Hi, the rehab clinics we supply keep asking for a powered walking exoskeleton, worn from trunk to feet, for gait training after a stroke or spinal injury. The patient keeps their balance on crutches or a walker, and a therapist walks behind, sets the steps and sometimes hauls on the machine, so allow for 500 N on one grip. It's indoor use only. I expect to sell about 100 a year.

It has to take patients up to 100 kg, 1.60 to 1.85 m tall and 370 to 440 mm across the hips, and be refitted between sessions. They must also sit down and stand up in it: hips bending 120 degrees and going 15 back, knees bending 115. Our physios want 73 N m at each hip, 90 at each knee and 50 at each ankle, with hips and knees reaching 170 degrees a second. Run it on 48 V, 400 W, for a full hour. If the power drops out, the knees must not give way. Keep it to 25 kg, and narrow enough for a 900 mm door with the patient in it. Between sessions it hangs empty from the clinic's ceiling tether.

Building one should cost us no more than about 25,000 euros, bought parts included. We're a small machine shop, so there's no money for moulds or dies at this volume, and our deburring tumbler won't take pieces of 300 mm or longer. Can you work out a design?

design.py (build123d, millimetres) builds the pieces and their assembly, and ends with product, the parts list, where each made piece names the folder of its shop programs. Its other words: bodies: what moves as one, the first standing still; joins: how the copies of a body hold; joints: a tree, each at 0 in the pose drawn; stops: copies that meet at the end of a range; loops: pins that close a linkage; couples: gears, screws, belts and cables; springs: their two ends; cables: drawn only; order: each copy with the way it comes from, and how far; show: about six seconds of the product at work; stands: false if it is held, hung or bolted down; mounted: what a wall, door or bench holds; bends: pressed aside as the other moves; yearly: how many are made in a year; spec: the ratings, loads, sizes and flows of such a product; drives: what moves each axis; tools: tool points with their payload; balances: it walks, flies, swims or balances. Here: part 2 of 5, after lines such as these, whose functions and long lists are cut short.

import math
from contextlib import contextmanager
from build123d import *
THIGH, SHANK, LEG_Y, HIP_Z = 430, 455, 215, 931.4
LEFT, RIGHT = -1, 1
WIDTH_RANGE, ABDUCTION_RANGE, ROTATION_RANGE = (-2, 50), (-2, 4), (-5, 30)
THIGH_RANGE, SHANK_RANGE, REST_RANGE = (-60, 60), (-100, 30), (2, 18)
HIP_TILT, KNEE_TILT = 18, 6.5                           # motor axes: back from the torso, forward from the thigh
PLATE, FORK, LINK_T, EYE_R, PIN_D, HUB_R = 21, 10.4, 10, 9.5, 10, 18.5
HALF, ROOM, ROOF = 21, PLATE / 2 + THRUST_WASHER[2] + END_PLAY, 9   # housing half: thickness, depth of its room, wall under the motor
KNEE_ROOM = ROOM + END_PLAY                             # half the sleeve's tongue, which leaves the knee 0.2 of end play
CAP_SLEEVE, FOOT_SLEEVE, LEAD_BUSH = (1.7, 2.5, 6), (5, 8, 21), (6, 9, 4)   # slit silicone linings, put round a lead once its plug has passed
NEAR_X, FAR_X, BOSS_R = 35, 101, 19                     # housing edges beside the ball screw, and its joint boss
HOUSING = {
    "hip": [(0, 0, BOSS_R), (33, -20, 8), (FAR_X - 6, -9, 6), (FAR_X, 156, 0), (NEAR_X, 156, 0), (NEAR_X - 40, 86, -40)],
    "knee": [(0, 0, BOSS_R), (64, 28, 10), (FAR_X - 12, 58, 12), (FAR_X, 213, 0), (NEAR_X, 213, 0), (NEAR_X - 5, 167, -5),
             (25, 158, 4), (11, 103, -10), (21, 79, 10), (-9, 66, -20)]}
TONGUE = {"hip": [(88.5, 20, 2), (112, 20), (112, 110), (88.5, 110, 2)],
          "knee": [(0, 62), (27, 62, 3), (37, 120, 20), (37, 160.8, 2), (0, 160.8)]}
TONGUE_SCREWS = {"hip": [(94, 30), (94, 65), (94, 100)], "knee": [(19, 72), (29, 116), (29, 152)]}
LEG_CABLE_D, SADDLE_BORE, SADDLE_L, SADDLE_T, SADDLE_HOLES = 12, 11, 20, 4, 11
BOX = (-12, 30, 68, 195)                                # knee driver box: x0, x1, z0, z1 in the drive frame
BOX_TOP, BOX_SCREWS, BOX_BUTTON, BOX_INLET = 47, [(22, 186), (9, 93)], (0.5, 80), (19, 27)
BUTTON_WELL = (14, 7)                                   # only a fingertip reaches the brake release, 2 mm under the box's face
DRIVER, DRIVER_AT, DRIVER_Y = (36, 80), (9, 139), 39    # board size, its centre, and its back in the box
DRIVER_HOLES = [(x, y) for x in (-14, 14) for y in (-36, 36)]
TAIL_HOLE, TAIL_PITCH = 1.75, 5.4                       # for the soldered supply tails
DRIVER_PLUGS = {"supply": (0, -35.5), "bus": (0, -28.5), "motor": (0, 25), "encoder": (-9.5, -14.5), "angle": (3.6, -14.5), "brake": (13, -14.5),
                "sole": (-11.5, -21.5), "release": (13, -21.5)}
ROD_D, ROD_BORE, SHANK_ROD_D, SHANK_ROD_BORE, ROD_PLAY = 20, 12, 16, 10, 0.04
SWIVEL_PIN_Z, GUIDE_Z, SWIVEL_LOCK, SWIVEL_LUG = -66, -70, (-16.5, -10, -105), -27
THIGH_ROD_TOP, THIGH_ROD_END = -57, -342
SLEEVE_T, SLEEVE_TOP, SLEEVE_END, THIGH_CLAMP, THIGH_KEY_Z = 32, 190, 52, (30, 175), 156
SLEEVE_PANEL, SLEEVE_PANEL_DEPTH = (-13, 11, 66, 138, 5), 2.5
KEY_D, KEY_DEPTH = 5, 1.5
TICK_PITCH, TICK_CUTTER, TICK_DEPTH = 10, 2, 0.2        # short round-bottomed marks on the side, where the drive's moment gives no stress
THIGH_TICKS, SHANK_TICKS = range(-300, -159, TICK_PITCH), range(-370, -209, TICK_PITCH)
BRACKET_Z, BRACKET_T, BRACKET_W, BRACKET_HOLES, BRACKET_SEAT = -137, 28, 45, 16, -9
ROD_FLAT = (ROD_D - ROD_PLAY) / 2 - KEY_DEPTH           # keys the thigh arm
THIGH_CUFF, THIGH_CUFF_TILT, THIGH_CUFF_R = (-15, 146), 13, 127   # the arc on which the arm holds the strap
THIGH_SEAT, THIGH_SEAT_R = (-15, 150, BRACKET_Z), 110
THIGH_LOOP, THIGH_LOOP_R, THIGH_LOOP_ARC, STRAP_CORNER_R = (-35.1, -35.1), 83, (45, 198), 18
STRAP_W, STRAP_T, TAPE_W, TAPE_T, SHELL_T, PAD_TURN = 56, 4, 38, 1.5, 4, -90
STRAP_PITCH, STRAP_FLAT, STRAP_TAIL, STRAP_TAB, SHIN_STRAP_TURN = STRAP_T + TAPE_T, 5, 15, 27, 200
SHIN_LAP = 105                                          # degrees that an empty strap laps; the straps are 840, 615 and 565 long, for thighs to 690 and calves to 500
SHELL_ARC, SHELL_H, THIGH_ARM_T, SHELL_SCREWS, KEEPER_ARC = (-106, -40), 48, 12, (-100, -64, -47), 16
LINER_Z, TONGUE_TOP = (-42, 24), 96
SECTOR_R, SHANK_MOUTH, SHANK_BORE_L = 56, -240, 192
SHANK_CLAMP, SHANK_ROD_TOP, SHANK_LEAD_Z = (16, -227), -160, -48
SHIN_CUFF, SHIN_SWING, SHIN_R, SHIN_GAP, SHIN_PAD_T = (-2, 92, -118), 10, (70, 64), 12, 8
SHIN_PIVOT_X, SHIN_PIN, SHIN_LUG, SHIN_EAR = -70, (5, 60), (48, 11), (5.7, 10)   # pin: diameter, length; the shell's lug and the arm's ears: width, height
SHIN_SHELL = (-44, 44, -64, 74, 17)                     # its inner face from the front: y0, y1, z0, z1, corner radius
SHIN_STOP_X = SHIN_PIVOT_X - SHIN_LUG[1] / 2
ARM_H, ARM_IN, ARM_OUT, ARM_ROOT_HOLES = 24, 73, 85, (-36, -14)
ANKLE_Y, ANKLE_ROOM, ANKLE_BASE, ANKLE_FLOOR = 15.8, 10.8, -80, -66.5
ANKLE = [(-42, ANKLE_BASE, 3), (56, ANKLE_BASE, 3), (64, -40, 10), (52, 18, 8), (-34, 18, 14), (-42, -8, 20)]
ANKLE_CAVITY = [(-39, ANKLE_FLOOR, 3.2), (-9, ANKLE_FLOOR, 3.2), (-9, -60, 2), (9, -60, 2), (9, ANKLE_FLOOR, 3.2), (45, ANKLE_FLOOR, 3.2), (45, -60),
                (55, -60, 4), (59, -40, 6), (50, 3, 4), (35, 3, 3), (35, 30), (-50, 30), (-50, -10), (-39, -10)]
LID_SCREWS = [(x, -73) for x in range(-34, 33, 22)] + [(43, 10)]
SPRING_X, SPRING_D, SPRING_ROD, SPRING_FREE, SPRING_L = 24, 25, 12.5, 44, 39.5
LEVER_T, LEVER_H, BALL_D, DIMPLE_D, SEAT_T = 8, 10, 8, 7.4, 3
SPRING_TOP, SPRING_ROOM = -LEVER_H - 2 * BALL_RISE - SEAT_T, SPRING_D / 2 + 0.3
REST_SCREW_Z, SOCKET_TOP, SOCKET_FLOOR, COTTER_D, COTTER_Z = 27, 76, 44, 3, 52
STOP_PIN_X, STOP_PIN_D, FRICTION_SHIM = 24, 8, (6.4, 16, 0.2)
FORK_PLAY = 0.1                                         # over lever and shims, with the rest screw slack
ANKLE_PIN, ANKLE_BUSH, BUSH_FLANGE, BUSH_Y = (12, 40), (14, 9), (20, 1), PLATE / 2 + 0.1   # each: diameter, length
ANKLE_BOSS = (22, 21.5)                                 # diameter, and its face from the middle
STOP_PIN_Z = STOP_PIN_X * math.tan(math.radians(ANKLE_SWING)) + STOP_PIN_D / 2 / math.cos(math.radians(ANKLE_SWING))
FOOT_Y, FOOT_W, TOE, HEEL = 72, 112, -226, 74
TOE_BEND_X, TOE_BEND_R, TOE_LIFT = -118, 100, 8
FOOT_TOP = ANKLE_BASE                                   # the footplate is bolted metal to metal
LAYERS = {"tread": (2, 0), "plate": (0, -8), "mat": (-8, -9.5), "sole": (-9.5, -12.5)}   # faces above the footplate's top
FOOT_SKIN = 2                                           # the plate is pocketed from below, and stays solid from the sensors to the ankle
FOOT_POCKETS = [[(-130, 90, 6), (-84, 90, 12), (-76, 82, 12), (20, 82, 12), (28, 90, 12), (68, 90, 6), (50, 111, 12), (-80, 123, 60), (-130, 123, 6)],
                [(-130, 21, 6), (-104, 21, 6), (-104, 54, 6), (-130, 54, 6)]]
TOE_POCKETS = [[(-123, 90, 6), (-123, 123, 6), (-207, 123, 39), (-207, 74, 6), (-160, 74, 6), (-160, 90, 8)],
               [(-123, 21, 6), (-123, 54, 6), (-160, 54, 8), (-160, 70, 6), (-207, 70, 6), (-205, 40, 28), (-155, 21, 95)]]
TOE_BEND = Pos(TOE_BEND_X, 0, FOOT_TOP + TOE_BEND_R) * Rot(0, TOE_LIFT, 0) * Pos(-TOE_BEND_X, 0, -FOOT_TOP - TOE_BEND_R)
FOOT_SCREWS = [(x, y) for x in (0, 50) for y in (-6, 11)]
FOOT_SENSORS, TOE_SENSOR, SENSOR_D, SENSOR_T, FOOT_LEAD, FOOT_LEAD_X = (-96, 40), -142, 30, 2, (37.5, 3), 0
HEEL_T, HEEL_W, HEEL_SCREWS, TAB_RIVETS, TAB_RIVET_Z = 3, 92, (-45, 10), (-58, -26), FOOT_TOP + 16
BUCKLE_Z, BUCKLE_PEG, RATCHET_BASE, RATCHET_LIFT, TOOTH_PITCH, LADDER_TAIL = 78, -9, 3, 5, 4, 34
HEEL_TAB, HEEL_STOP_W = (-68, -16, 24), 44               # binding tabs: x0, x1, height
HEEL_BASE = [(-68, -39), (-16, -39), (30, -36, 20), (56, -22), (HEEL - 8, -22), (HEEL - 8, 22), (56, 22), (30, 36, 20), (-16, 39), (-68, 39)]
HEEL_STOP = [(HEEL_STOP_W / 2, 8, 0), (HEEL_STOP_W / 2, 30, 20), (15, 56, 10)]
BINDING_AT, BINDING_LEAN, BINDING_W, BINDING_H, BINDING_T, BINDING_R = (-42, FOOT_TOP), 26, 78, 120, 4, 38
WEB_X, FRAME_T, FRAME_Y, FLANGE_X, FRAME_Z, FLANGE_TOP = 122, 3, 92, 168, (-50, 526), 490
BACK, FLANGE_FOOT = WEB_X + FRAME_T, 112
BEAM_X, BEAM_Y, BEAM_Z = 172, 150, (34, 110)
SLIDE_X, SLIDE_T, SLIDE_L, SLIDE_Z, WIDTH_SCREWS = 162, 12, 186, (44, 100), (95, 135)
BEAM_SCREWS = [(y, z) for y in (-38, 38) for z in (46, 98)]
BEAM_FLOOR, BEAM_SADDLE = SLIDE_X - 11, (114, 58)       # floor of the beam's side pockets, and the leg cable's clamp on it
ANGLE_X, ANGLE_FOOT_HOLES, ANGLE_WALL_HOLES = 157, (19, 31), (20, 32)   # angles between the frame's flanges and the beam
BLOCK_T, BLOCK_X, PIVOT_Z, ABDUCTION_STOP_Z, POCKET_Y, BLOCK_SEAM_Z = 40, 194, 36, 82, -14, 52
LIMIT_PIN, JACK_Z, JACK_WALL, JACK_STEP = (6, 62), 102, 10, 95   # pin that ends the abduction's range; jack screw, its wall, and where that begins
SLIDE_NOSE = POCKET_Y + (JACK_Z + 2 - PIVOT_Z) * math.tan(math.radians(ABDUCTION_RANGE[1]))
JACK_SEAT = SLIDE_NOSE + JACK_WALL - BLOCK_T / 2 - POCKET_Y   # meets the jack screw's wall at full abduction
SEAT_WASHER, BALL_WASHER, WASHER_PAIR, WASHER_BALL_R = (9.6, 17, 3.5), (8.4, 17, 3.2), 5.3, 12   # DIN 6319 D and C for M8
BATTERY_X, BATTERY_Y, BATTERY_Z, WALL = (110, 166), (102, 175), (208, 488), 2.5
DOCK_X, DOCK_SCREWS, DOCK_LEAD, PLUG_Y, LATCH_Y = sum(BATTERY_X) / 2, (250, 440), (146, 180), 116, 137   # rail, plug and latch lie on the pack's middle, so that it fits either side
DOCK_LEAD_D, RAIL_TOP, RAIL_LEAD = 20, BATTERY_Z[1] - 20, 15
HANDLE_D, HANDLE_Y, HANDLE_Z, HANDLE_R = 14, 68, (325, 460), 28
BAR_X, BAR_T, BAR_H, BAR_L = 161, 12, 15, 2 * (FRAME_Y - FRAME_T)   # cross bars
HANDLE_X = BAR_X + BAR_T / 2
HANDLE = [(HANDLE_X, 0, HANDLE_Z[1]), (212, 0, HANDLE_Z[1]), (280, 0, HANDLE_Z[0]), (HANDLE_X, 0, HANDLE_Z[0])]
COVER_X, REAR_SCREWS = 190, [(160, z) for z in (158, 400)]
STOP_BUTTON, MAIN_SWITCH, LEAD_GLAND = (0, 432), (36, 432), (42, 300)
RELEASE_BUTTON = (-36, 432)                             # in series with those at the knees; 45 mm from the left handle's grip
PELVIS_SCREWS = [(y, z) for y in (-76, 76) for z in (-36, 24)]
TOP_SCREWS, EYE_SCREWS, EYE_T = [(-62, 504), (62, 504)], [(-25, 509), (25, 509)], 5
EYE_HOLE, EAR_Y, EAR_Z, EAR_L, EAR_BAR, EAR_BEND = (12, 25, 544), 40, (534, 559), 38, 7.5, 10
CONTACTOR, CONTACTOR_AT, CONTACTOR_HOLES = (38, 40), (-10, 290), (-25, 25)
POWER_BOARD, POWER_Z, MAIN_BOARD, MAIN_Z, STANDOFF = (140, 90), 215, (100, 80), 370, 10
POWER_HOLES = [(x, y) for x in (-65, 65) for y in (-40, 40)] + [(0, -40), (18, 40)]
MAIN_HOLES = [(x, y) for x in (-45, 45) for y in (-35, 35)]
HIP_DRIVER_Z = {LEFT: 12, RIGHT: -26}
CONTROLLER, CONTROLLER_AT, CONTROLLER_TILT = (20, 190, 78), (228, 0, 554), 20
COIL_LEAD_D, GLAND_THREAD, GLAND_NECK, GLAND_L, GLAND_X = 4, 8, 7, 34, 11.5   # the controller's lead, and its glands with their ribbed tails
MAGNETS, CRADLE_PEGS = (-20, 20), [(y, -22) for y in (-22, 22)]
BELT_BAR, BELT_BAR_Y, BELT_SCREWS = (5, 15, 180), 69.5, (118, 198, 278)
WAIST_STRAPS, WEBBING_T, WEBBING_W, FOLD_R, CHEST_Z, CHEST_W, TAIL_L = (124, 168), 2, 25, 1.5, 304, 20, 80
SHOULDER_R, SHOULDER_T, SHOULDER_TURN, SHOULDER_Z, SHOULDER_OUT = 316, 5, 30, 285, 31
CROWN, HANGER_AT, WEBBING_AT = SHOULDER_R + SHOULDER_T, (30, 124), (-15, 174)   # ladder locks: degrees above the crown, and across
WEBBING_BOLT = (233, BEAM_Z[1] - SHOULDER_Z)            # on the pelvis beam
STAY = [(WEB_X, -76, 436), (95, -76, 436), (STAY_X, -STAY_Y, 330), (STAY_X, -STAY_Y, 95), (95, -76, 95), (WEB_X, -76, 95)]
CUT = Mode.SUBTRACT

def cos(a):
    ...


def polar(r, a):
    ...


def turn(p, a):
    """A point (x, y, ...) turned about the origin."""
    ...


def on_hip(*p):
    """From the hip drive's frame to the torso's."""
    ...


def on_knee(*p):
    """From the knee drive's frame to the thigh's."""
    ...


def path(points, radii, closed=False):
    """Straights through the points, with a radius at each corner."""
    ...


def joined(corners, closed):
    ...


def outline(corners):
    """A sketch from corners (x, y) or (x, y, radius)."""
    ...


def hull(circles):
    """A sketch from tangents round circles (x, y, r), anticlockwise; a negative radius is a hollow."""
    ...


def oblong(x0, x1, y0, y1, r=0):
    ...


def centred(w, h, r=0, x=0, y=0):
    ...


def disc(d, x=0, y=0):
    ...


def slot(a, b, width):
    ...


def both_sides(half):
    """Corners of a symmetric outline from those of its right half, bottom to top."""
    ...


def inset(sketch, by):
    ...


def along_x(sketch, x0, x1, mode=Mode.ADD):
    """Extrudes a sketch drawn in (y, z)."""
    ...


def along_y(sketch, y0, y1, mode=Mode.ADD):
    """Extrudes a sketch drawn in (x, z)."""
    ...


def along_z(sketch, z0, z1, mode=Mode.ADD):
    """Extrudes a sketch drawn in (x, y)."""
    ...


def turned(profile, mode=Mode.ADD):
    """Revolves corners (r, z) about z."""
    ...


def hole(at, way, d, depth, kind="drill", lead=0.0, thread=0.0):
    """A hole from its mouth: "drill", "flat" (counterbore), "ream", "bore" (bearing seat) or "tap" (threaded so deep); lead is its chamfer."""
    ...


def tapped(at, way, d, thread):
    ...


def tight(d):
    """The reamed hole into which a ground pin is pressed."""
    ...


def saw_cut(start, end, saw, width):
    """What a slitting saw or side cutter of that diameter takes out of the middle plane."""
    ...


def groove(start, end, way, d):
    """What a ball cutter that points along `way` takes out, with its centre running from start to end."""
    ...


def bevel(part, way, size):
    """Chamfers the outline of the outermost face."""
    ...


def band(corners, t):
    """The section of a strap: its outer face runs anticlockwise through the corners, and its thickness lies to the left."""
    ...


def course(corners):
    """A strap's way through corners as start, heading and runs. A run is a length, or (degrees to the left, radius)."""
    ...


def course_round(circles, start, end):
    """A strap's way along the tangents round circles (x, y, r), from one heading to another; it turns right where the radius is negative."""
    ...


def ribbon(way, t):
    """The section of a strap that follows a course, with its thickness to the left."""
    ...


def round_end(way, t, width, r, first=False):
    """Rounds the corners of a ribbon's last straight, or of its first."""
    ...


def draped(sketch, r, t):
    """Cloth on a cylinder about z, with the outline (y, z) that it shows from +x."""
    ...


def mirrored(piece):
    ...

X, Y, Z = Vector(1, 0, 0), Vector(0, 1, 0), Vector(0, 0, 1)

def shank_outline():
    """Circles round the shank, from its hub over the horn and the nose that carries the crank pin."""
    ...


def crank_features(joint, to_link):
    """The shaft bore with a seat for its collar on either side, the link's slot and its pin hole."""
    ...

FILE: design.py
def make_left_driver_box():
    """Covers the knee's driver board on the outer face of the thigh, and carries the brake release button in a well."""
    x0, x1, z0, z1 = BOX
    foot, well, floor = SLEEVE_T / 2, BUTTON_WELL[0], BOX_TOP - BUTTON_WELL[1]
    with BuildPart() as part:
        along_z(outline([(x0, foot), (x1, foot), (x1, BOX_TOP, 7), (x0, BOX_TOP, 7)]), z0, z1)
        fillet([e for f in part.faces().filter_by(Axis.Z) for e in f.edges() if e.center().Y > foot + 1], 4)
        along_z(outline([(x0 + 2, foot), (x1 - 2, foot), (x1 - 2, BOX_TOP - 2, 5), (x0 + 2, BOX_TOP - 2, 5)]), z0 + WALL, z1 - WALL, CUT)
        panel = inset(Rot(0, 180, 0) * Rot(0, 0, -KNEE_TILT) * oblong(*SLEEVE_PANEL), 0.4)
        along_y(panel & oblong(x0, x0 + 2, z0, z1), foot - SLEEVE_PANEL_DEPTH + 0.3, foot)   # lip that closes the sleeve's recess
        for x, z in BOX_SCREWS:
            along_y(disc(10, x, z), foot, BOX_TOP - 1.5)
            along_y(disc(3.4, x, z), foot, BOX_TOP, CUT)
            along_y(disc(6.4, x, z), foot + 4, BOX_TOP, CUT)
        for x, z in DRIVER_HOLES:
            along_y(disc(7, DRIVER_AT[0] + x, DRIVER_AT[1] + z), DRIVER_Y, BOX_TOP - 2.2)
            along_y(disc(2.3, DRIVER_AT[0] + x, DRIVER_AT[1] + z), DRIVER_Y, BOX_TOP - 1, CUT)
        along_y(inset(hull(HOUSING["knee"]), -0.3), foot, HALF + 0.2, CUT)
        along_z(slot(BOX_INLET, (BOX_INLET[0], 0), LEG_CABLE_D + 0.6), z0, z0 + 6, CUT)
        along_z(slot((9, 27), (9, 0), 11), z1 - 5, z1, CUT)                           # motor and encoder leads
        along_z(slot((5, 25), (5, 0), 7), z0, z0 + 5, CUT)                            # joint encoder and foot leads
        along_y(disc(well + 4, *BOX_BUTTON), floor - 2, BOX_TOP - 1.5)
        along_y(disc(well, *BOX_BUTTON), floor, BOX_TOP, CUT)
        along_y(disc(7.2, *BOX_BUTTON), floor - 2, floor, CUT)
    return part.part


def make_right_driver_box():
    return mirrored(make_left_driver_box())


def circuit_board(size, holes):
    with BuildPart() as part:
        along_z(centred(*size), 0, 1.6)
        for x, y in holes:
            along_z(disc(3.2, x, y), 0, 1.6, CUT)
    return part.part


def make_driver_board():
    x, y = DRIVER_PLUGS["supply"]
    with BuildPart() as part:
        add(circuit_board(DRIVER, DRIVER_HOLES))
        for s in (-1, 1):
            along_z(disc(TAIL_HOLE, x + s * TAIL_PITCH / 2, y), 0, 1.6, CUT)
    return part.part


def make_power_board():
    return circuit_board(POWER_BOARD, POWER_HOLES)


def make_main_board():
    return circuit_board(MAIN_BOARD, MAIN_HOLES)


# ================================================================ thigh
def ticks(r, side, heights):
    """A length scale on the side of a rod."""
    y = side * (r - TICK_DEPTH + TICK_CUTTER / 2)
    for z in heights:
        groove((-3, y, z), (3, y, z), Y * -side, TICK_CUTTER)


def make_left_thigh_rod():
    r, bore, pin = (ROD_D - ROD_PLAY) / 2, ROD_BORE / 2, Vector(polar(1, -sum(ROTATION_RANGE) / 2))
    key = THIGH_KEY_Z - THIGH
    with BuildPart() as part:
        turned([(bore, THIGH_ROD_END), (r - 1, THIGH_ROD_END), (r, THIGH_ROD_END + 1), (r, THIGH_ROD_TOP - 1), (r - 1, THIGH_ROD_TOP), (bore, THIGH_ROD_TOP)])
        along_y(slot((0, key - THIGH_RANGE[1]), (0, key - THIGH_RANGE[0]), KEY_D + 0.1), ROD_FLAT, r + 1, CUT)
        along_x(centred(20, ARM_H + 14, 6.5, ROD_FLAT + 10, BRACKET_Z), -r, r, CUT)
        hole(pin * r + Z * SWIVEL_PIN_Z, -pin, tight(6), ROD_D + 1, "ream")
        ticks(r, LEFT, THIGH_TICKS)
    return part.part


def make_right_thigh_rod():
    return mirrored(make_left_thigh_rod())


def make_thigh_sleeve():
    """Origin on the knee. Its tongue is bolted between the knee housing's shells, and its slit lug clamps the rod."""
    x, z = THIGH_CLAMP
    y = SLEEVE_T / 2
    tongue = [on_knee(*p) for p in TONGUE["knee"][1:4]]
    with BuildPart() as part:
        along_y(outline([(-13, SLEEVE_END), (13, SLEEVE_END), (16, SLEEVE_END + 6), (16, z - 15, 6), (x + 14, z - 15, 3), (x + 14, SLEEVE_TOP, 3),
                         (-50, SLEEVE_TOP, 3), on_knee(27, 160.8, 4.5), *tongue[::-1], (-17, 60, 6)]), -y, y)
        bevel(part, Y, 1.5)
        bevel(part, -Y, 1.5)
        shell = hull([on_knee(u, w, r + 0.3) for u, w, r in HOUSING["knee"]][::-1])
        for s in (-1, 1):
            along_y(shell, s * KNEE_ROOM, s * y, CUT)
            along_y(oblong(*SLEEVE_PANEL), s * (y - SLEEVE_PANEL_DEPTH), s * y, CUT)
        saw_cut((62.5, SLEEVE_TOP + 70), (62.5, SLEEVE_TOP - 12), 125, 1.5)
        hole((0, 0, SLEEVE_TOP), -Z, ROD_D, SLEEVE_TOP - SLEEVE_END + 1, "ream", 0.8)   # H7; the play comes off the rod
        hole((-26, 0, SLEEVE_TOP), -Z, 22, 88)   # lightening
        hole((x, -y, z), Y, 8.6, y)
        tapped((x, 0, z), Y, 8, y + 3)
        for u, w in TONGUE_SCREWS["knee"]:
            a, b = on_knee(u, w)
            hole((a, -KNEE_ROOM, b), Y, 5.1, 2 * KNEE_ROOM + 1)
        for s in (-1, 1):
            tapped((0, s * y, THIGH_KEY_Z), Y * -s, KEY_D, 8.5)
            for a, b in (on_knee(*p) for p in BOX_SCREWS):
                tapped((a, s * y, b), Y * -s, 3, 7)
    return part.part


def make_thigh_bracket():
    """A saddle whose two screws draw the thigh arm against the rod's flat."""
    w, face = BRACKET_W / 2, ROD_FLAT - 1
    with BuildPart() as part:
        along_z(outline([(-w, face, 1), (-w, -17, 6), (w, -17, 6), (w, face, 1)]), -BRACKET_T / 2, BRACKET_T / 2)
        along_z(slot((0, 0), (0, ROD_D), ROD_D - ROD_PLAY), -BRACKET_T / 2, BRACKET_T / 2, CUT)
        for x in (-BRACKET_HOLES, BRACKET_HOLES):
            hole((x, -17, 0), Y, 6.6, face + 18)
            hole((x, -17, 0), Y, 11, 17 + BRACKET_SEAT, "flat")
    return part.part


def thigh_cuff(side):
    x, y = THIGH_CUFF
    return Pos(x, -side * y, BRACKET_Z - (y - ROD_FLAT) * math.tan(math.radians(THIGH_CUFF_TILT))) * Rot(side * THIGH_CUFF_TILT, 0, 0)


def thigh_arm_outline():
    r, x, w, foot = THIGH_CUFF_R + THIGH_ARM_T, -THIGH_CUFF[0], BRACKET_W / 2, -THIGH_CUFF[1]
    return hull([(x - w, foot, 0), (x + w, foot, 0), (0, 0, r), (*polar(r - 6.5, SHELL_ARC[1] - 3), 6.7), (*polar(r - 7, SHELL_ARC[0] + 3), 6.7)])


def make_left_thigh_arm():
    """Carries the hip's torque from the rod round the side of the thigh to its back. Origin in the middle of the cuff."""
    r, from_thigh = THIGH_CUFF_R, thigh_cuff(LEFT).inverse()
    foot = Plane(from_thigh * Plane((0, ROD_FLAT, BRACKET_Z), x_dir=X, z_dir=Y).location)
    with BuildPart() as part:
        along_z(thigh_arm_outline() - disc(2 * r), -ARM_H / 2, ARM_H / 2)
        split(bisect_by=foot)
        for x in (-BRACKET_HOLES, BRACKET_HOLES):
            tapped(foot.origin + X * x, foot.z_dir, 6, 21.5)
        for a in SHELL_SCREWS:
            tapped((*polar(r - 0.5, a), 0), Vector(polar(1, a)), 4, THIGH_ARM_T + 5)
    return part.part


def make_right_thigh_arm():
    return mirrored(make_left_thigh_arm())


def sector(r0, r1, a0, a1, x=0):
    """A sketch of part of a ring about (x, 0)."""
    arcs = [[Vector(x, 0) + Vector(polar(r, a)) for a in angles] for r, angles in ((r1, (a0, (a0 + a1) / 2, a1)), (r0, (a1, (a0 + a1) / 2, a0)))]
    return Face(joined(arcs, True))


def make_left_thigh_shell():
    """A wedge between the drooping strap and the upright thigh, with a tongue toward the hip. Its screws clamp the strap between it and the arm. Origin on the seat's axis."""
    r, outer, edge, end = THIGH_SEAT_R + STRAP_T, THIGH_CUFF_R - STRAP_T, STRAP_W / 2 + 0.5, SHELL_ARC[1]
    cuff = Pos(THIGH_SEAT).inverse() * thigh_cuff(LEFT)
    with BuildPart() as wedge:
        along_z(sector(r - 5, outer, *SHELL_ARC), -SHELL_H / 2, SHELL_H / 2)
        along_z(sector(r - 5, THIGH_CUFF_R + 5, end - KEEPER_ARC, end), -edge - 4, edge + 4)   # keeper round the strap's edges
        along_z(sector(outer, outer + 20, *SHELL_ARC), -ARM_H / 2 - 0.5, ARM_H / 2 + 0.5, CUT)
    with BuildPart() as ways:
        along_z(sector(outer, THIGH_CUFF_R + 0.6, SHELL_ARC[0] - 5, end + 5), -edge, edge)
    with BuildPart() as tongue:
        along_z(sector(r, r + SHELL_T, -30, 30), 10, TONGUE_TOP)
        along_x(hull([(-28, 10, 0), (28, 10, 0), (0, TONGUE_TOP - 10, 9)]), 0, 2 * r, Mode.INTERSECT)
    with BuildPart() as part:
        add(cuff * wedge.part)
        along_z(disc(2 * r), -80, 80, CUT)
        add(tongue.part.rotate(Axis.Z, PAD_TURN))
        add(cuff * ways.part, mode=CUT)
        for a in SHELL_SCREWS:
            head = Plane(cuff * Plane(polar(outer - SHELL_T - 0.3, a), z_dir=polar(1, a)).location)
            hole(head.origin, head.z_dir, 4.4, SHELL_T + 1, lead=2.6)
            hole(head.origin, -head.z_dir, 9.6, 9, "flat")
    return part.part


def make_right_thigh_shell():
    return mirrored(make_left_thigh_shell())


STRAP_CENTRE = Vector(-STRAP_FLAT, -STRAP_PITCH / 2)   # of the half where a leg strap laps; the half that is held is about the origin, toward +x


def lap_start(r, angle):
    """Start and heading of a course that comes round the lapped half by that angle."""
    return tuple(STRAP_CENTRE + Vector(polar(r, 270 - angle)) - Vector(polar(1, -angle)))[:2], -angle


def strap_course(r, lap):
    p, flat = STRAP_PITCH, STRAP_FLAT
    return *lap_start(r - p / 2, lap), [1, (lap, r - p / 2), flat, (180, r), flat, (180, r + p / 2), flat, (STRAP_TAIL, r + p), STRAP_TAB]


def hook_course(r):
    lapped = r - STRAP_PITCH / 2 + TAPE_T
    return *lap_start(lapped, 60), [1, (60, lapped), STRAP_FLAT, (STRAP_TAIL, r + TAPE_T), 5]


def leg_strap(r, lap):
    with BuildPart() as part:
        along_z(ribbon(strap_course(r, lap), STRAP_T), -STRAP_W / 2, STRAP_W / 2)
        round_end(strap_course(r, lap), STRAP_T, STRAP_W, 20)
    return part.part


def hook_tape(r):
    """Sewn under a leg strap's free end."""
    with BuildPart() as part:
        along_z(ribbon(hook_course(r), TAPE_T), -25, 25)
    return part.part


def leg_webbing(r):
    """The webbing that is sewn round the outside of a leg strap."""
    with BuildPart() as part:
        along_z(sector(r + STRAP_PITCH / 2, r + STRAP_PITCH / 2 + TAPE_T, -80, 80), -TAPE_W / 2, TAPE_W / 2)
    return part.part


def thigh_course():
    """From its inner end round the empty loop, along the arm, round the shell's end, and over the loop again."""
    corner = polar(THIGH_CUFF_R - STRAP_CORNER_R + 0.05, SHELL_ARC[1] + 3)
    circles = [(*THIGH_LOOP, THIGH_LOOP_R - STRAP_PITCH), (0, 0, THIGH_CUFF_R), (*corner, STRAP_CORNER_R), (*THIGH_LOOP, THIGH_LOOP_R)]
    start, heading, runs = course_round(circles, *(a + 90 for a in THIGH_LOOP_ARC))
    return start, heading, runs[:-1] + [STRAP_TAB]


def make_thigh_strap():
    with BuildPart() as part:
        along_z(ribbon(thigh_course(), STRAP_T), -STRAP_W / 2, STRAP_W / 2)
        round_end(thigh_course(), STRAP_T, STRAP_W, 20)
        for a in SHELL_SCREWS:
            way = Vector(polar(1, a))
            hole(way * (THIGH_CUFF_R - STRAP_T - 1), way, 4.4, STRAP_T + 2)
    return part.part


def make_thigh_hook_tape():
    r = THIGH_LOOP_R - STRAP_T
    with BuildPart() as part:
        along_z(sector(r - TAPE_T, r, -70, 0), -25, 25)
    return part.part


def make_thigh_tape():
    with BuildPart() as part:
        along_z(sector(THIGH_LOOP_R, THIGH_LOOP_R + TAPE_T, -150, 0), -TAPE_W / 2, TAPE_W / 2)
    return part.part


def make_thigh_pad():
    z = LINER_Z[1]
    with BuildPart() as part:
        draped(outline([(-34, z, 3), (34, z, 3), (25, 66, 60), (0, TONGUE_TOP + 22, 13), (-25, 66, 60)]), THIGH_SEAT_R, STRAP_T)
    return part.part


def make_thigh_liner():
    """Pads the shell and covers its screws."""
    half = (SHELL_ARC[1] - SHELL_ARC[0]) / 2 + 1
    with BuildPart() as part:
        along_z(sector(THIGH_SEAT_R, THIGH_SEAT_R + STRAP_T, -half, half), *LINER_Z)
    return part.part


# ================================================================ shank
def shin_cuff(side):
    return Pos(SHIN_CUFF[0], -side * SHIN_CUFF[1], SHIN_CUFF[2])


def make_shank():
    """Knee crank, guard sector and telescope sleeve in one. Origin on the knee."""
    x, z = SHANK_CLAMP
    y = PLATE / 2
    with BuildPart() as part:
        along_y(hull(shank_outline()), -y, y)
        bevel(part, Y, 1.5)
        bevel(part, -Y, 1.5)
        crank_features("knee", on_knee)
        saw_cut((40, SHANK_MOUTH - 50), (40, SHANK_MOUTH + 16), 80, 1.5)
        hole((0, 0, SHANK_MOUTH), Z, SHANK_ROD_D, SHANK_BORE_L, "ream", 0.6)   # H7; the play comes off the rod
        hole((x, -y, z), Y, 6.6, y)
        tapped((x, 0, z), Y, 6, y + 2.5)
        tapped((-17, 0, z), X, KEY_D, 11.5)
        hole((HUB_R - 2, 0, SHANK_LEAD_Z), -X, LEAD_BUSH[1], HUB_R - 4)   # foot sensor lead
        for u in ARM_ROOT_HOLES:
            hole((SHIN_CUFF[0] + u, -y, SHIN_CUFF[2]), Y, 5.5, PLATE + 1)
    return part.part


def make_shank_rod():
    r, bore, end = (SHANK_ROD_D - ROD_PLAY) / 2, SHANK_ROD_BORE / 2, SOCKET_FLOOR - SHANK
    with BuildPart() as part:
        turned([(bore, end), (r - 0.8, end), (r, end + 0.8), (r, SHANK_ROD_TOP - 0.8), (r - 0.8, SHANK_ROD_TOP), (bore, SHANK_ROD_TOP)])
        along_x(slot((0, SHANK_CLAMP[1] + SHANK_RANGE[0]), (0, SHANK_CLAMP[1] + SHANK_RANGE[1]), KEY_D + 0.1), -r - 1, KEY_DEPTH - r, CUT)
        groove((-r - 0.3, -r, COTTER_Z - SHANK), (-r - 0.3, r, COTTER_Z - SHANK), X, COTTER_D + 1)   # passes the cotter with room to spare, and leaves the bore free
        for s in (-1, 1):
            ticks(r, s, SHANK_TICKS)
    return part.part


def make_shin_arm():
    """Reaches from the shank round the front of the shin, where two ears hold the shell's pin."""
    root, end, ear = PLATE / 2 - SHIN_CUFF[1], SHIN_PIN[1] / 2, SHIN_EAR[1] / 2
    gap = end - SHIN_EAR[0]
    with BuildPart() as part:
        along_z(outline([(-ARM_OUT, end, 4), (-ARM_OUT, -48, 60), (-48, root, 14), (-6, root, 3), (-6, 1 - ARM_IN, 3), (-ARM_IN, 1 - ARM_IN, 53), (-ARM_IN, end)]), -ARM_H / 2, ARM_H / 2)
        bevel(part, Z, 1.5)
        bevel(part, -Z, 1.5)
        along_z(outline([(-ARM_IN - 1, end), (-ARM_IN - 1, -end - 5), (2.4 - ARM_IN, -end - 5), (1 - ARM_IN, -end, 3.2), (SHIN_PIVOT_X + ear, -end, 1), (SHIN_PIVOT_X + ear, end, 1)]), -ear, ear)
        along_z(oblong(SHIN_STOP_X, -50, -gap, gap, 3.2), -ARM_H / 2, ARM_H / 2, CUT)
        for x in ARM_ROOT_HOLES:
            tapped((x, root, 0), Y, 5, 15)
        hole((SHIN_PIVOT_X, end, 0), -Y, tight(SHIN_PIN[0]), 2 * end + 1, "ream", 0.3)
    return part.part


def make_shin_shell():
    """Rocks on its pin, so that the shin bears on the whole pad. A rib runs round it between the straps; the two flats of its lug are the stops."""
    r, x, (w, h) = SHIN_R[1] - STRAP_T, SHIN_R[1] - SHIN_R[0], (v / 2 for v in SHIN_LUG)
    nose = SHIN_PIVOT_X - h / cos(SHIN_SWING)
    corner = nose + h * math.tan(math.radians(SHIN_SWING))
    half = [(nose, -w, 6.5), (SHIN_PIVOT_X + h + 0.8, -w, 1), (SHIN_PIVOT_X + h + 0.8, -32, 6), (-44, -46, 0)]
    with BuildPart() as rib:
        along_z(outline(half + [(u, -v, c) for u, v, c in reversed(half)]) - disc(2 * r - SHELL_T, x), -h, h)
        along_y(outline([(nose, 0), (corner, -h), (0, -h), (0, h), (corner, h)]), -50, 50, Mode.INTERSECT)
    with BuildPart() as wall:
        draped(oblong(*SHIN_SHELL), r - SHELL_T, SHELL_T)   # the rim stands square to the wall, at full thickness all round
    with BuildPart() as part:
        add(Pos(x, 0) * wall.part.rotate(Axis.Z, 180))
        add(rib.part)
        along_y(disc(SHIN_PIN[0] + 0.3, SHIN_PIVOT_X), -w, w, CUT)
    return part.part


def make_shin_pad():
    with BuildPart() as part:
        draped(oblong(-41, 41, -68, 80, 16), SHIN_R[1] - STRAP_T - SHELL_T - SHIN_PAD_T, SHIN_PAD_T)
    return part.part


def make_upper_shin_strap():
    return leg_strap(SHIN_R[0], SHIN_LAP)


def make_lower_shin_strap():
    return leg_strap(SHIN_R[1], SHIN_LAP)


def make_upper_shin_hook_tape():
    return hook_tape(SHIN_R[0])


def make_lower_shin_hook_tape():
    return hook_tape(SHIN_R[1])


def make_upper_shin_tape():
    return leg_webbing(SHIN_R[0])


def make_lower_shin_tape():
    return leg_webbing(SHIN_R[1])


# ================================================================ ankle and foot
def make_ankle_socket():
    """Bonded on the shank rod and locked by a cotter; its fork clamps the spring lever at the chosen rest angle."""
    y, cheek = PLATE / 2, LEVER_T / 2 + FRICTION_SHIM[2] + FORK_PLAY / 2
    with BuildPart() as part:
        along_y(hull([(0, 0, 11.5), (3, 32, 10), (10.5, SOCKET_TOP, 0), (-10.5, SOCKET_TOP, 0), (-3, 32, 10)]), -y, y)
        bevel(part, Y, 1.5)
        bevel(part, -Y, 1.5)
        along_x(oblong(-cheek, cheek, -15, REST_SCREW_Z + 13, 3.2), -15, 15, CUT)
        hole((0, 0, SOCKET_TOP), -Z, SHANK_ROD_D, SOCKET_TOP - SOCKET_FLOOR, "bore", 0.5)
        hole((0, y, 0), -Y, tight(ANKLE_PIN[0]), y, "ream", 0.4)
        hole((0, -y, 0), Y, ANKLE_PIN[0] + 0.02, y, "ream", 0.4)   # this cheek slides on the pin, so that the fork can shut and open
        hole((-SHANK_ROD_D / 2, -y, COTTER_Z), Y, tight(COTTER_D), PLATE + 1, "ream", 0.3)
        hole((0, -y, REST_SCREW_Z), Y, 11, 1, "flat")
        hole((0, -y, REST_SCREW_Z), Y, 6.4, y + LEVER_T / 2 - 0.5)
        tapped((0, cheek, REST_SCREW_Z), Y, 6, 9)
        hole((0, 0, SOCKET_TOP), -Z, LEAD_BUSH[1], SOCKET_TOP - SOCKET_FLOOR + 6)   # foot sensor lead
    return part.part


def make_ankle_lever():
    """Rocks on two springs."""
    ends = [polar(REST_SCREW_Z, 90 + a) for a in REST_RANGE]
    with BuildPart() as part:
        along_y(outline([(-30, -LEVER_H, 2), (30, -LEVER_H, 2), (30, 0, 2), (11, 0, 5), (6.5, 34, 6), (-17, 32, 6), (-11, 0, 5), (-30, 0, 2)]), -LEVER_T / 2, LEVER_T / 2)
        bevel(part, Y, 0.5)
        bevel(part, -Y, 0.5)
        along_y(slot(*ends, 6.6), -LEVER_T / 2, LEVER_T / 2, CUT)
        hole((0, -LEVER_T / 2, 0), Y, ANKLE_PIN[0] + 0.05, LEVER_T + 1, "ream", 0.4)
        for x in (-SPRING_X, SPRING_X):
            hole((x, 0, -LEVER_H), Z, 3, 4, lead=DIMPLE_D / 2 - 1.5)
    return part.part


def make_spring_seat():
    """One at each end of a spring: its dimple rocks on the lever's ball, or stands on the preload screw.."""
    r, spigot = SPRING_D / 2 - 1, SPRING_ROD / 2 - 0.1
    with BuildPart() as part:
        turned([(0, DIMPLE_D / 2 - SEAT_T), (DIMPLE_D / 2, -SEAT_T), (r - 0.5, -SEAT_T), (r, 0.5 - SEAT_T), (r, 0), (spigot, 0), (spigot, 4), (spigot - 1, 6), (0, 6)])
    return part.part


def ankle_holes(y, way, pin):
    """The boss that holds the bush and keeps the pin in, the recesses for the springs, and the seats of the two stop pins."""
    along_y(disc(ANKLE_BOSS[0]), y, math.copysign(ANKLE_BOSS[1], y))
    for x in (-SPRING_X, SPRING_X):
        along_y(oblong(x - 10, x + 10, ANKLE_FLOOR, -6, 4.5), y, math.copysign(SPRING_ROOM, y), CUT)
    sunk = BUSH_Y + BUSH_FLANGE[1]
    hole((0, y, 0), way, BUSH_FLANGE[0] + 1, sunk - ANKLE_ROOM, "flat")
    hole(way * sunk, way, ANKLE_BUSH[0], ANKLE_PIN[1] / 2 + 0.3 - sunk, "bore", 0.5)
    hole(way * ANKLE_BOSS[1], -way, 6, 2)
    for x in (-STOP_PIN_X, STOP_PIN_X):
        hole((x, y, STOP_PIN_Z), way, pin, ANKLE_Y - ANKLE_ROOM + 1, "ream", 0.3)

def make_left_ankle_housing():
    with BuildPart() as part:
        along_y(outline(ANKLE), -ANKLE_ROOM, ANKLE_Y)
        bevel(part, Y, 1.5)
        along_y(outline(ANKLE_CAVITY), -ANKLE_ROOM, ANKLE_ROOM, CUT)
        ankle_holes(ANKLE_ROOM, Y, tight(STOP_PIN_D))
        for x, z in LID_SCREWS:
            tapped((x, -ANKLE_ROOM, z), Y, 4, 8)
        for x, y in FOOT_SCREWS:
            tapped((x, y, ANKLE_BASE), Z, 5, 13)
        for x in (-SPRING_X, SPRING_X):
            tapped((x, 0, ANKLE_BASE), Z, 8, ANKLE_FLOOR - ANKLE_BASE + 3)   # preload screws
        hole((*FOOT_LEAD, ANKLE_BASE), Z, FOOT_SLEEVE[1], ANKLE_FLOOR - ANKLE_BASE + 1)   # foot sensor leads
    return part.part


def make_right_ankle_housing():
    return mirrored(make_left_ankle_housing())


def make_left_ankle_lid():
    with BuildPart() as part:
        along_y(outline(ANKLE), -ANKLE_Y, -ANKLE_ROOM)
        bevel(part, -Y, 1.5)
        ankle_holes(-ANKLE_ROOM, -Y, STOP_PIN_D + 0.02)
        for x, z in LID_SCREWS:
            hole((x, -ANKLE_Y, z), Y, 4.3, 6, lead=2.35)
    return part.part


def make_right_ankle_lid():
    return mirrored(make_left_ankle_lid())


def foot_sketches(layer):
    """The flat of one layer of the left foot: behind the toe bend, and in front of it."""
    trim = 4 if layer == "tread" else 0
    y0, y1 = FOOT_Y - FOOT_W / 2 + trim, FOOT_Y + FOOT_W / 2 - trim
    toe = outline([(TOE_BEND_X, y0), (TOE_BEND_X, y1), (TOE + 14 + trim, y1, 44), (TOE + 14 + trim, y0 + 20, 38), (TOE + 70, y0, 100)])
    if layer == "tread":
        return oblong(TOE_BEND_X, -72, y0, y1), toe
    rear = outline([(TOE_BEND_X, y1), (TOE_BEND_X, y0), (-80, y0, 30), (-44, -ANKLE_Y - 2, 8), (58, -ANKLE_Y - 2, 6), (58, FOOT_Y - 42, 20),
                    (HEEL, FOOT_Y - 22, 25), (HEEL, FOOT_Y + 42, 36), (-80, y1, 200)])
    rear -= [disc(9, x, 0) for x in (-SPRING_X, SPRING_X)]   # a key reaches all screws from below
    if layer != "plate":
        window = SENSOR_D + 2 if layer == "mat" else SENSOR_D + 0.5
        rear -= [disc(window, x, FOOT_Y) for x in FOOT_SENSORS] + [disc(7, *p) for p in FOOT_SCREWS]
        toe -= disc(window, TOE_SENSOR, FOOT_Y)
    if layer == "mat":
        rear -= hull([(*FOOT_LEAD, 4), (FOOT_LEAD[0], FOOT_Y, 4), (FOOT_LEAD_X, FOOT_Y, 4)])
    return rear.faces()[0], toe.faces()[0]


def foot_layer(layer):
    """All layers follow one bend, which lifts the toes."""
    top, bottom = (FOOT_TOP + z for z in LAYERS[layer])
    rear, toe = foot_sketches(layer)
    box, knuckle = toe.bounding_box(), Axis((TOE_BEND_X, 0, FOOT_TOP + TOE_BEND_R), Y)
    with BuildPart() as part:
        along_z(rear, bottom, top)
        revolve(Plane.YZ.offset(TOE_BEND_X) * oblong(round(box.min.Y, 2), round(box.max.Y, 2), bottom, top), knuckle, TOE_LIFT)
        add(Solid.extrude(Plane.XY.offset(bottom) * toe, Z * (top - bottom)).rotate(knuckle, TOE_LIFT))
        if layer == "mat":
            along_z(slot((TOE_SENSOR - SENSOR_D / 2, FOOT_Y), (FOOT_LEAD_X, FOOT_Y), 5), bottom, FOOT_TOP + 5, CUT)
        if layer == "plate":
            for x, y in FOOT_SCREWS:
                hole((x, y, bottom), Z, 5.5, top - bottom + 1, lead=2.85)
            hole((*FOOT_LEAD, bottom), Z, FOOT_SLEEVE[1] + 0.5, top - bottom + 1)
            for x in HEEL_SCREWS:
                tapped((x, FOOT_Y, bottom), Z, 4, top - bottom + 2)
    return part.part


def make_left_footplate():
    """Painted, as anodising would lower its fatigue strength: 130 MPa at the ankle's 50 N m, and 380 with the wearer and the machine on the forefoot."""
    bottom, floor = FOOT_TOP + LAYERS["plate"][1], FOOT_TOP - FOOT_SKIN
    with BuildPart() as part:
        add(foot_layer("plate"))
        for corners in FOOT_POCKETS:
            along_z(outline(corners), bottom, floor, CUT)
        for corners in TOE_POCKETS:
            add(TOE_BEND * Solid.extrude(Plane.XY.offset(floor) * outline(corners), Z * (bottom - floor - 1)), mode=CUT)
    return part.part


def make_right_footplate():
    return mirrored(make_left_footplate())


def make_left_tread():
    return foot_layer("tread")


def make_right_tread():
    return mirrored(foot_layer("tread"))


def make_left_sensor_mat():
    return foot_layer("mat")


def make_right_sensor_mat():
    return mirrored(foot_layer("mat"))


def make_left_sole():
    return foot_layer("sole")


def make_right_sole():
    return mirrored(foot_layer("sole"))


def make_load_puck():
    """Stands half a millimetre proud of the sole, so that the floor's push passes through its sensor.."""
    with BuildPart() as part:
        along_z(disc(SENSOR_D - 1), 0, LAYERS["sole"][0] - LAYERS["sole"][1])
    return part.part


def heel_stop():
    """Its outline (y, height); it is split at the top."""
    return (outline(both_sides(HEEL_STOP)) - slot((0, 24), (0, 40), 14) - slot((0, 40), (0, 60), 4)).faces()[0]


def make_heel_plate():
    """Heel stop and binding tabs, on the foot's centre line."""
    w, z, t = HEEL_W / 2, FOOT_TOP, HEEL_T
    with BuildPart() as part:
        along_z(outline(HEEL_BASE), z, z + t)
        along_x(band([(-w, z + HEEL_TAB[2]), (-w, z, 2 * t), (w, z, 2 * t), (w, z + HEEL_TAB[2])], t), *HEEL_TAB[:2])
        along_y(band([(HEEL - 12, z), (HEEL, z, 2 * t), (HEEL, z + 10)], t), -HEEL_STOP_W / 2, HEEL_STOP_W / 2)
        along_x(Pos(0, z) * heel_stop(), HEEL - t, HEEL)
        for x in HEEL_SCREWS:
            hole((x, 0, z + t), -Z, 5.4, t + 1, lead=1.8)
        for x in TAB_RIVETS:
            along_y(disc(4.2, x, TAB_RIVET_Z), -w, w, CUT)
    return part.part


BINDING = Pos(BINDING_AT[0], 0, BINDING_AT[1]) * Rot(0, -BINDING_LEAN, 0)


def flap_course(side):
    """The way (y, z) of a flap from its tab over the instep. The left one laps over the right."""
    w, top = HEEL_W / 2 + BINDING_T, BINDING_H + BINDING_T * (side == LEFT)
    return course([(side * w, -30), (side * w, top, BINDING_R), (side * (BINDING_R - w), top)][::side])


def binding_flap(side):
    """One of the two padded flaps that close over the shoe; it leans forward, and its lower edge lies level."""
    w, drop = BINDING_W / 2, BINDING_W / 2 * math.tan(math.radians(BINDING_LEAN))
    with BuildPart() as part:
        along_x(ribbon(flap_course(side), BINDING_T), -w, w)
        along_y(outline([(-w, 5 + drop, 10), (w, 5 - drop, 10), (w, 44, 20), (w - 9, 62, 20), (w - 9, 150), (9 - w, 150), (9 - w, 64, 15), (-w, 50, 15)]), -60, 60, Mode.INTERSECT)
        for x in TAB_RIVETS:
            p = (BINDING.inverse() * Pos(x, 0, TAB_RIVET_Z)).position
            along_y(disc(4.2, p.X, p.Z), -60, 60, CUT)
        along_y(disc(4.2, 0, BUCKLE_Z), -60, 60, CUT)
        along_y(disc(3.2, 0, BUCKLE_Z + BUCKLE_PEG), -60, 60, CUT)
    return part.part


def make_binding():
    return binding_flap(RIGHT)


def make_binding_flap():
    return binding_flap(LEFT)


# ================================================================ pelvis
def make_left_hip_block():
    """Its tongue is bolted between the hip housing's shells; the width slide pivots in its pocket."""
    y, x = BLOCK_T / 2, SLIDE_X + SLIDE_T / 2
    tongue = TONGUE["hip"]
    with BuildPart() as part:
        along_y(outline([on_hip(*tongue[0]), on_hip(FAR_X - 1, tongue[0][1], 2), on_hip(FAR_X - 1, 43, 4.5), (BLOCK_X, 10, 10), (BLOCK_X, 76, 30), (181, 126, 5),
                         on_hip(108, 168, 3), on_hip(108, 105, 4.5), on_hip(tongue[3][0], 105, 2)]), -y, y)
        bevel(part, Y, 1.5)
        bevel(part, -Y, 1.5)
        for s in (-1, 1):
            along_y(outline([on_hip(*p) for p in ((70, 0), (FAR_X + 0.3, 0), (FAR_X + 0.3, 130), (70, 130))]), s * (ROOM - 0.02), s * y, CUT)
        for s in (-1, 1):
            along_y(outline([(100, 44), (154, 44, 5.5), (154, 104, 20), (100, 124)]), s * (ROOM - 0.02), s * y, CUT)
        for top, floor in ((116, JACK_WALL - y), (JACK_STEP, POCKET_Y)):
            along_y(oblong(SLIDE_X - 0.05, SLIDE_X + SLIDE_T + 0.05, 15, top, 4.5), floor, y, CUT)
        for pocket in (oblong(123, 148, 14, 39, 5.5), slot((184, 75), (183, 93), 10)):
            along_y(pocket, POCKET_Y - 2, y, CUT)   # lightening
        for a, b in (on_hip(*p) for p in TONGUE_SCREWS["hip"]):
            hole((a, ROOM, b), -Y, 5.1, 2 * ROOM + 1)
        hole((BLOCK_X, 0, PIVOT_Z), -X, tight(12), 40, "ream", 0.5)
        hole((BLOCK_X, *LIMIT_PIN), -X, tight(8), 41, "ream", 0.5)
        tapped((x, -y, JACK_Z), Y, 8, JACK_WALL + 2.5)
        groove((150, -y - 0.6, BLOCK_SEAM_Z), (BLOCK_X + 2, -y - 0.6, BLOCK_SEAM_Z), Y, 2)
        hole((x, -y, ABDUCTION_STOP_Z), Y, 11, 7)
        hole((x, -y, ABDUCTION_STOP_Z), Y, SEAT_WASHER[1] + 4, 1, "flat")
    return part.part


def make_right_hip_block():
    return mirrored(make_left_hip_block())


def make_width_slide():
    """Origin in the leg's plane, y toward the middle of the pelvis."""
    z0, z1, step_z = SLIDE_Z[0] + 0.04, SLIDE_Z[1] - 0.04, JACK_STEP - 5.5
    ends = LEG_Y - WIDTH_SCREWS[1] + WIDTH_RANGE[0] + 0.2, LEG_Y - WIDTH_SCREWS[0] + WIDTH_RANGE[1] - 0.2
    swing = [turn((LIMIT_PIN[0], LIMIT_PIN[1] - PIVOT_Z), -a) for a in (ABDUCTION_RANGE[0] + 0.2, ABDUCTION_RANGE[1])]
    with BuildPart() as part:
        along_x(outline([(-12, 23, 8), (22, 23, 8), (42, z0, 10), (SLIDE_L, z0, 4), (SLIDE_L, z1, 4), (32, z1, 10), (20, 109, 6), (JACK_SEAT, 109, 4), (JACK_SEAT, step_z + 3, 3.2),
                         (SLIDE_NOSE, step_z - 1, 1), (SLIDE_NOSE, 70), (-12, 52)]), -SLIDE_T / 2, SLIDE_T / 2)
        along_x(slot((ends[0], sum(SLIDE_Z) / 2), (ends[1], sum(SLIDE_Z) / 2), 8.5), -SLIDE_T / 2, SLIDE_T / 2, CUT)
        along_x(Pos(0, PIVOT_Z) * slot(*swing, 8.2), -SLIDE_T / 2, SLIDE_T / 2, CUT)
        hole((SLIDE_T / 2, 0, PIVOT_Z), -X, 12.05, SLIDE_T + 1, "ream", 0.5)
        tapped((0, SLIDE_NOSE, ABDUCTION_STOP_Z), Y, 8, 22)
    return part.part


def make_pelvis_beam():
    z0, z1 = BEAM_Z
    with BuildPart() as part:
        along_x(oblong(-BEAM_Y, BEAM_Y, z0, z1, 4), BACK, BEAM_X)
        along_x(oblong(-BEAM_Y - 20, BEAM_Y + 20, *SLIDE_Z), SLIDE_X, BEAM_X, CUT)
        along_x(oblong(-31, 31, z0 + 4, z1 - 4, 7), BACK, SLIDE_X - 7, CUT)
        for s in (-1, 1):
            along_x(centred(140, z1 - z0 - 8, 7, s * 115, (z0 + z1) / 2), BACK, BEAM_FLOOR, CUT)
            along_x(centred(34, 120, 0, s * 69, (z0 + z1) / 2), BACK, BACK + 20, CUT)   # cable ways
            for y in WIDTH_SCREWS:
                tapped((SLIDE_X, s * y, sum(SLIDE_Z) / 2), -X, 8, 14)
            for z in (-SADDLE_HOLES, SADDLE_HOLES):
                tapped((BEAM_FLOOR, s * BEAM_SADDLE[0], BEAM_SADDLE[1] + z), X, 3, 7)
            for y in ANGLE_FOOT_HOLES:
                tapped((ANGLE_X, s * (FRAME_Y + y), z1), -Z, 6, 10)
            hole((webbing_place(s, WEBBING_AT[1]) * Pos(*WEBBING_BOLT)).position, -Z, 5.5, 5)
        for y, z in BEAM_SCREWS:
            tapped((BACK, y, z), X, 6, 15)
    return part.part


def make_frame_angle():
    """Origin in the corner between the flange and the beam's top, y outward."""
    with BuildPart() as part:
        along_x(outline([(0, 0), (39, 0), (39, 12, 2), (9, 12, 4.5), (9, 39, 3), (0, 39)]), -11, 11)
        for y in ANGLE_FOOT_HOLES:
            hole((0, y, 0), Z, 6.6, 13)
        for z in ANGLE_WALL_HOLES:
            tapped((0, 0, z), Y, 6, 11.5)
    return part.part


def make_pelvis_cover():
    """Covers the hip drivers under the pelvis beam."""
    y, z0, z1, x = FRAME_Y - 8, FRAME_Z[0], BEAM_Z[0] - 0.3, BEAM_X
    with BuildPart() as part:
        along_y(outline([(BACK, z0), (x + 4, z0, 12), (x + 14, 0, 30), (x, z1), (BACK, z1)]), -y, y)
        along_y(outline([(BACK, z0 + WALL), (x + 2, z0 + WALL, 10), (x + 14 - WALL, 0, 28), (x - WALL, z1), (BACK, z1)]), WALL - y, y - WALL, CUT)
        for v, z in PELVIS_SCREWS:
            along_x(slot((v, z), (v * 1.04, z), 9), BACK, BACK + 16)
            along_x(disc(3.3, v, z), BACK, BACK + 12, CUT)
        for k in range(-5, 6):
            along_z(slot((140, 10 * k), (160, 10 * k), 3), z0, z0 + WALL, CUT)   # vents
    return part.part


# ================================================================ torso
def board_place(z, turn_by=0):
    """A board on its standoffs on the back of the frame."""
    return Plane((WEB_X + STANDOFF, 0, z), x_dir=Y, z_dir=X).location * Rot(0, 0, turn_by)


def standoffs():
    boards = [(board_place(POWER_Z), POWER_HOLES), (board_place(MAIN_Z), MAIN_HOLES), *[(board_place(z, 90), DRIVER_HOLES) for z in HIP_DRIVER_Z.values()]]
    return [tuple((place * Pos(x, y)).position)[1:] for place, holes in boards for x, y in holes]


def web_sketch():
    """The frame's web (y, z), between its bends."""
    y, z = FRAME_Y - 2 * FRAME_T, FLANGE_FOOT
    web = outline(both_sides([(y - 2, FRAME_Z[0], 6), (y - 2, z), (y, z), (y, FLANGE_TOP), (y - 2, FLANGE_TOP), (y - 10, FRAME_Z[1], 22)]))
    stays, bars = [(s * v, w) for _, v, w in (STAY[0], STAY[-1]) for s in (-1, 1)], [(s * BELT_BAR_Y, w) for w in BELT_SCREWS for s in (-1, 1)]
    contactor = [(CONTACTOR_AT[0] + v, CONTACTOR_AT[1]) for v in CONTACTOR_HOLES]
    sizes = [(6.6, BEAM_SCREWS + EYE_SCREWS), (6.4, bars), (5.5, stays), (4.5, PELVIS_SCREWS + TOP_SCREWS + contactor), (4.2, standoffs())]
    return (web - [disc(d, *p) for d, places in sizes for p in places]).faces()[0]


def flange_holes():
    """(diameter, x, z) for the rear cover, the dock and its lead, the cross bars and the angle."""
    return ([(4.5, *p) for p in REAR_SCREWS] + [(4.5, DOCK_X, z) for z in DOCK_SCREWS] + [(DOCK_LEAD_D, *DOCK_LEAD)]
            + [(5.5, BAR_X, z) for z in HANDLE_Z] + [(6.6, ANGLE_X, BEAM_Z[1] + z) for z in ANGLE_WALL_HOLES])


def make_torso_frame():
    y, t = FRAME_Y, FRAME_T
    with BuildPart() as flange:
        along_z(band([(WEB_X, 2 * t - y), (WEB_X, -y, 2 * t), (FLANGE_X, -y)], t), FLANGE_FOOT, FLANGE_TOP)
        for d, x, z in flange_holes():
            along_y(disc(d, x, z), -y, t - y, CUT)
    with BuildPart() as part:
        along_x(web_sketch(), WEB_X, BACK)
        add(flange.part)
        mirror(flange.part, Plane.XZ)
    return part.part


def make_rear_cover():
    y, z0, z1, lip = FRAME_Y, BEAM_Z[1] + 0.5, FLANGE_TOP, FRAME_Y - FRAME_T - 0.1
    with BuildPart() as part:
        along_z(outline([(FLANGE_X + 0.2, -y), (COVER_X, -y, 14), (COVER_X, y, 14), (FLANGE_X + 0.2, y)]), z0, z1)
        along_z(oblong(FLANGE_X - 5, FLANGE_X + 4, -lip, lip), z0 + 10, z1)
        along_z(outline([(FLANGE_X - 6, 2 - lip), (COVER_X - WALL, 2 - lip, 11), (COVER_X - WALL, lip - 2, 11), (FLANGE_X - 6, lip - 2)]), z0 + WALL, z1, CUT)
        for s in (-1, 1):
            for x, z in REAR_SCREWS:
                along_y(slot((x, z), (x + 8, z), 10), s * (lip - 13), s * lip)
                along_y(disc(3.3, x, z), s * (lip - 11), s * lip, CUT)
            for z in HANDLE_Z:
                along_x(disc(HANDLE_D + 1, s * HANDLE_Y, z), FLANGE_X + 8, COVER_X, CUT)
                along_x(centred(10, BAR_H + 2, 0, s * lip, z), FLANGE_X - 6, FLANGE_X + 0.2, CUT)
        for k in range(8):
            along_x(slot((-45, 140 + 10 * k), (45, 140 + 10 * k), 3), FLANGE_X, COVER_X, CUT)   # vents
        for k in range(4):
            along_x(slot((-45, 345 + 10 * k), (45, 345 + 10 * k), 3), FLANGE_X, COVER_X, CUT)
        for p in (STOP_BUTTON, MAIN_SWITCH):
            along_x(disc(16.2, *p), FLANGE_X, COVER_X, CUT)
        along_x(disc(GLAND_THREAD + 0.2, *LEAD_GLAND), FLANGE_X, COVER_X, CUT)
        along_x(disc(7.2, *RELEASE_BUTTON), FLANGE_X, COVER_X, CUT)
    return part.part


CRADLE = Pos(*CONTROLLER_AT) * Rot(0, -CONTROLLER_TILT, 0)


def make_top_cover():
    """The peaked top of the backpack, with the neck and cradle of the controller."""
    z0, h = FLANGE_TOP + 0.3, CONTROLLER[2] / 2

    def hood(wall, ribs=()):
        with BuildPart() as shape:
            along_y(outline([(BACK, z0), (COVER_X - wall, z0), (COVER_X - wall, 512, 12), (168, 560 - 1.7 * wall, 12 - wall), (148 + wall / 2, 531 - wall, 10), (BACK, FRAME_Z[1] - wall)]), -100, 100)
            along_x(outline(both_sides([(FRAME_Y - 6 - wall, z0), (FRAME_Y - 20 - wall, 553 - wall, 30 - wall)])), 100, 200, Mode.INTERSECT)
            for y in ribs:
                along_y(oblong(100, 200, z0, 570), y - 1.5, y + 1.5, CUT)
        return shape.part

    with BuildPart() as cradle:
        along_y(outline([(-5, -h - 3.3, 2), (14, -h - 3.3, 1), (14, -h - 0.3), (0, -h - 0.3), (0, 22), (-5, 22, 3)]), -34, 34)
        for y in MAGNETS:
            along_x(disc(12.2, y), -3, 0, CUT)
        for y, z in CRADLE_PEGS:
            extrude(Plane.YZ * disc(8, y, z), 3.2, dir=X, taper=5)
    with BuildPart() as part:
        add(hood(0))
        along_y(outline([(176, 497), (234, 529), (228, 546), (170, 522)]), -13, 13)
        add(hood(WALL, (-11, 11)), mode=CUT)   # two ribs stay behind the neck
        add(CRADLE * cradle.part)
        along_z(oblong(BACK, BACK + EYE_T + 0.3, -EAR_Y, EAR_Y), z0, 570, CUT)
        for y, z in TOP_SCREWS:
            along_x(slot((y, z), (y * 1.24, z), 9), BACK, BACK + 16)
            along_x(disc(3.3, y, z), BACK, BACK + 12, CUT)
    return part.part


def eye_sketch():
    """The hanging eye (y, z), between the bends of its ears."""
    (d, y, z), (z0, z1) = EYE_HOLE, EAR_Z
    plate = outline(both_sides([(EAR_Y - 4, 497, 6), (EAR_Y - 4, z0, 3.9), (EAR_Y, z0), (EAR_Y, z1), (15, z1, 10), (6, z0 + 4, 6)]))
    return (plate - [disc(6.6, *p) for p in EYE_SCREWS] - [disc(d, s * y, z) for s in (-1, 1)]).faces()[0]


def ear_sketch():
    """An ear from its bend on, with the slot for the shoulder strap's hanger."""
    z0, z1 = EAR_Z
    return (outline([(0, z0), (EAR_L, z0, 5), (EAR_L, z1, 5), (0, z1)]) - oblong(EAR_L - 8 - WEBBING_W, EAR_L - 5, z0 + EAR_BAR, z1 - EAR_BAR, 3)).faces()[0]


EAR = Pos(BACK + EAR_BEND + EYE_T, EAR_Y) * Rot(0, 0, -SHOULDER_TURN) * Pos(-EAR_BEND - EYE_T, 0)


def make_hanging_eye():
    """Takes the ceiling tether; its ears are bent square to the shoulder straps, which hang on them."""
    with BuildPart() as ear:
        along_z(sector(EAR_BEND, EAR_BEND + EYE_T, 180 - SHOULDER_TURN, 180, BACK + EAR_BEND + EYE_T).moved(Pos(0, EAR_Y)), *EAR_Z)
        add(EAR * Solid.extrude(Plane.YZ * ear_sketch(), X * EYE_T))
    with BuildPart() as part:
        along_x(eye_sketch(), BACK, BACK + EYE_T)
        add(ear.part)
        mirror(ear.part, Plane.XZ)
    return part.part


def bent_rod(points, d, r):
    line = path(points, [0] + [r] * (len(points) - 2) + [0])
    sweep(Plane(points[0], z_dir=Vector(points[1]) - Vector(points[0])) * disc(d), line)


def make_handle():
    with BuildPart() as part:
        bent_rod(HANDLE, HANDLE_D, HANDLE_R)
        for z in HANDLE_Z:
            tapped((HANDLE_X, 0, z), X, 6, 16)
    return part.part


def make_cross_bar():
    """Carries the handles between the frame's flanges, so that they come off with the rear cover."""
    with BuildPart() as part:
        along_y(centred(BAR_T, BAR_H), -BAR_L / 2, BAR_L / 2)
        for s in (-1, 1):
            hole((-BAR_T / 2, s * HANDLE_Y, 0), X, 6.6, BAR_T + 1)
            tapped((0, s * BAR_L / 2, 0), Y * -s, 5, 11)
    return part.part
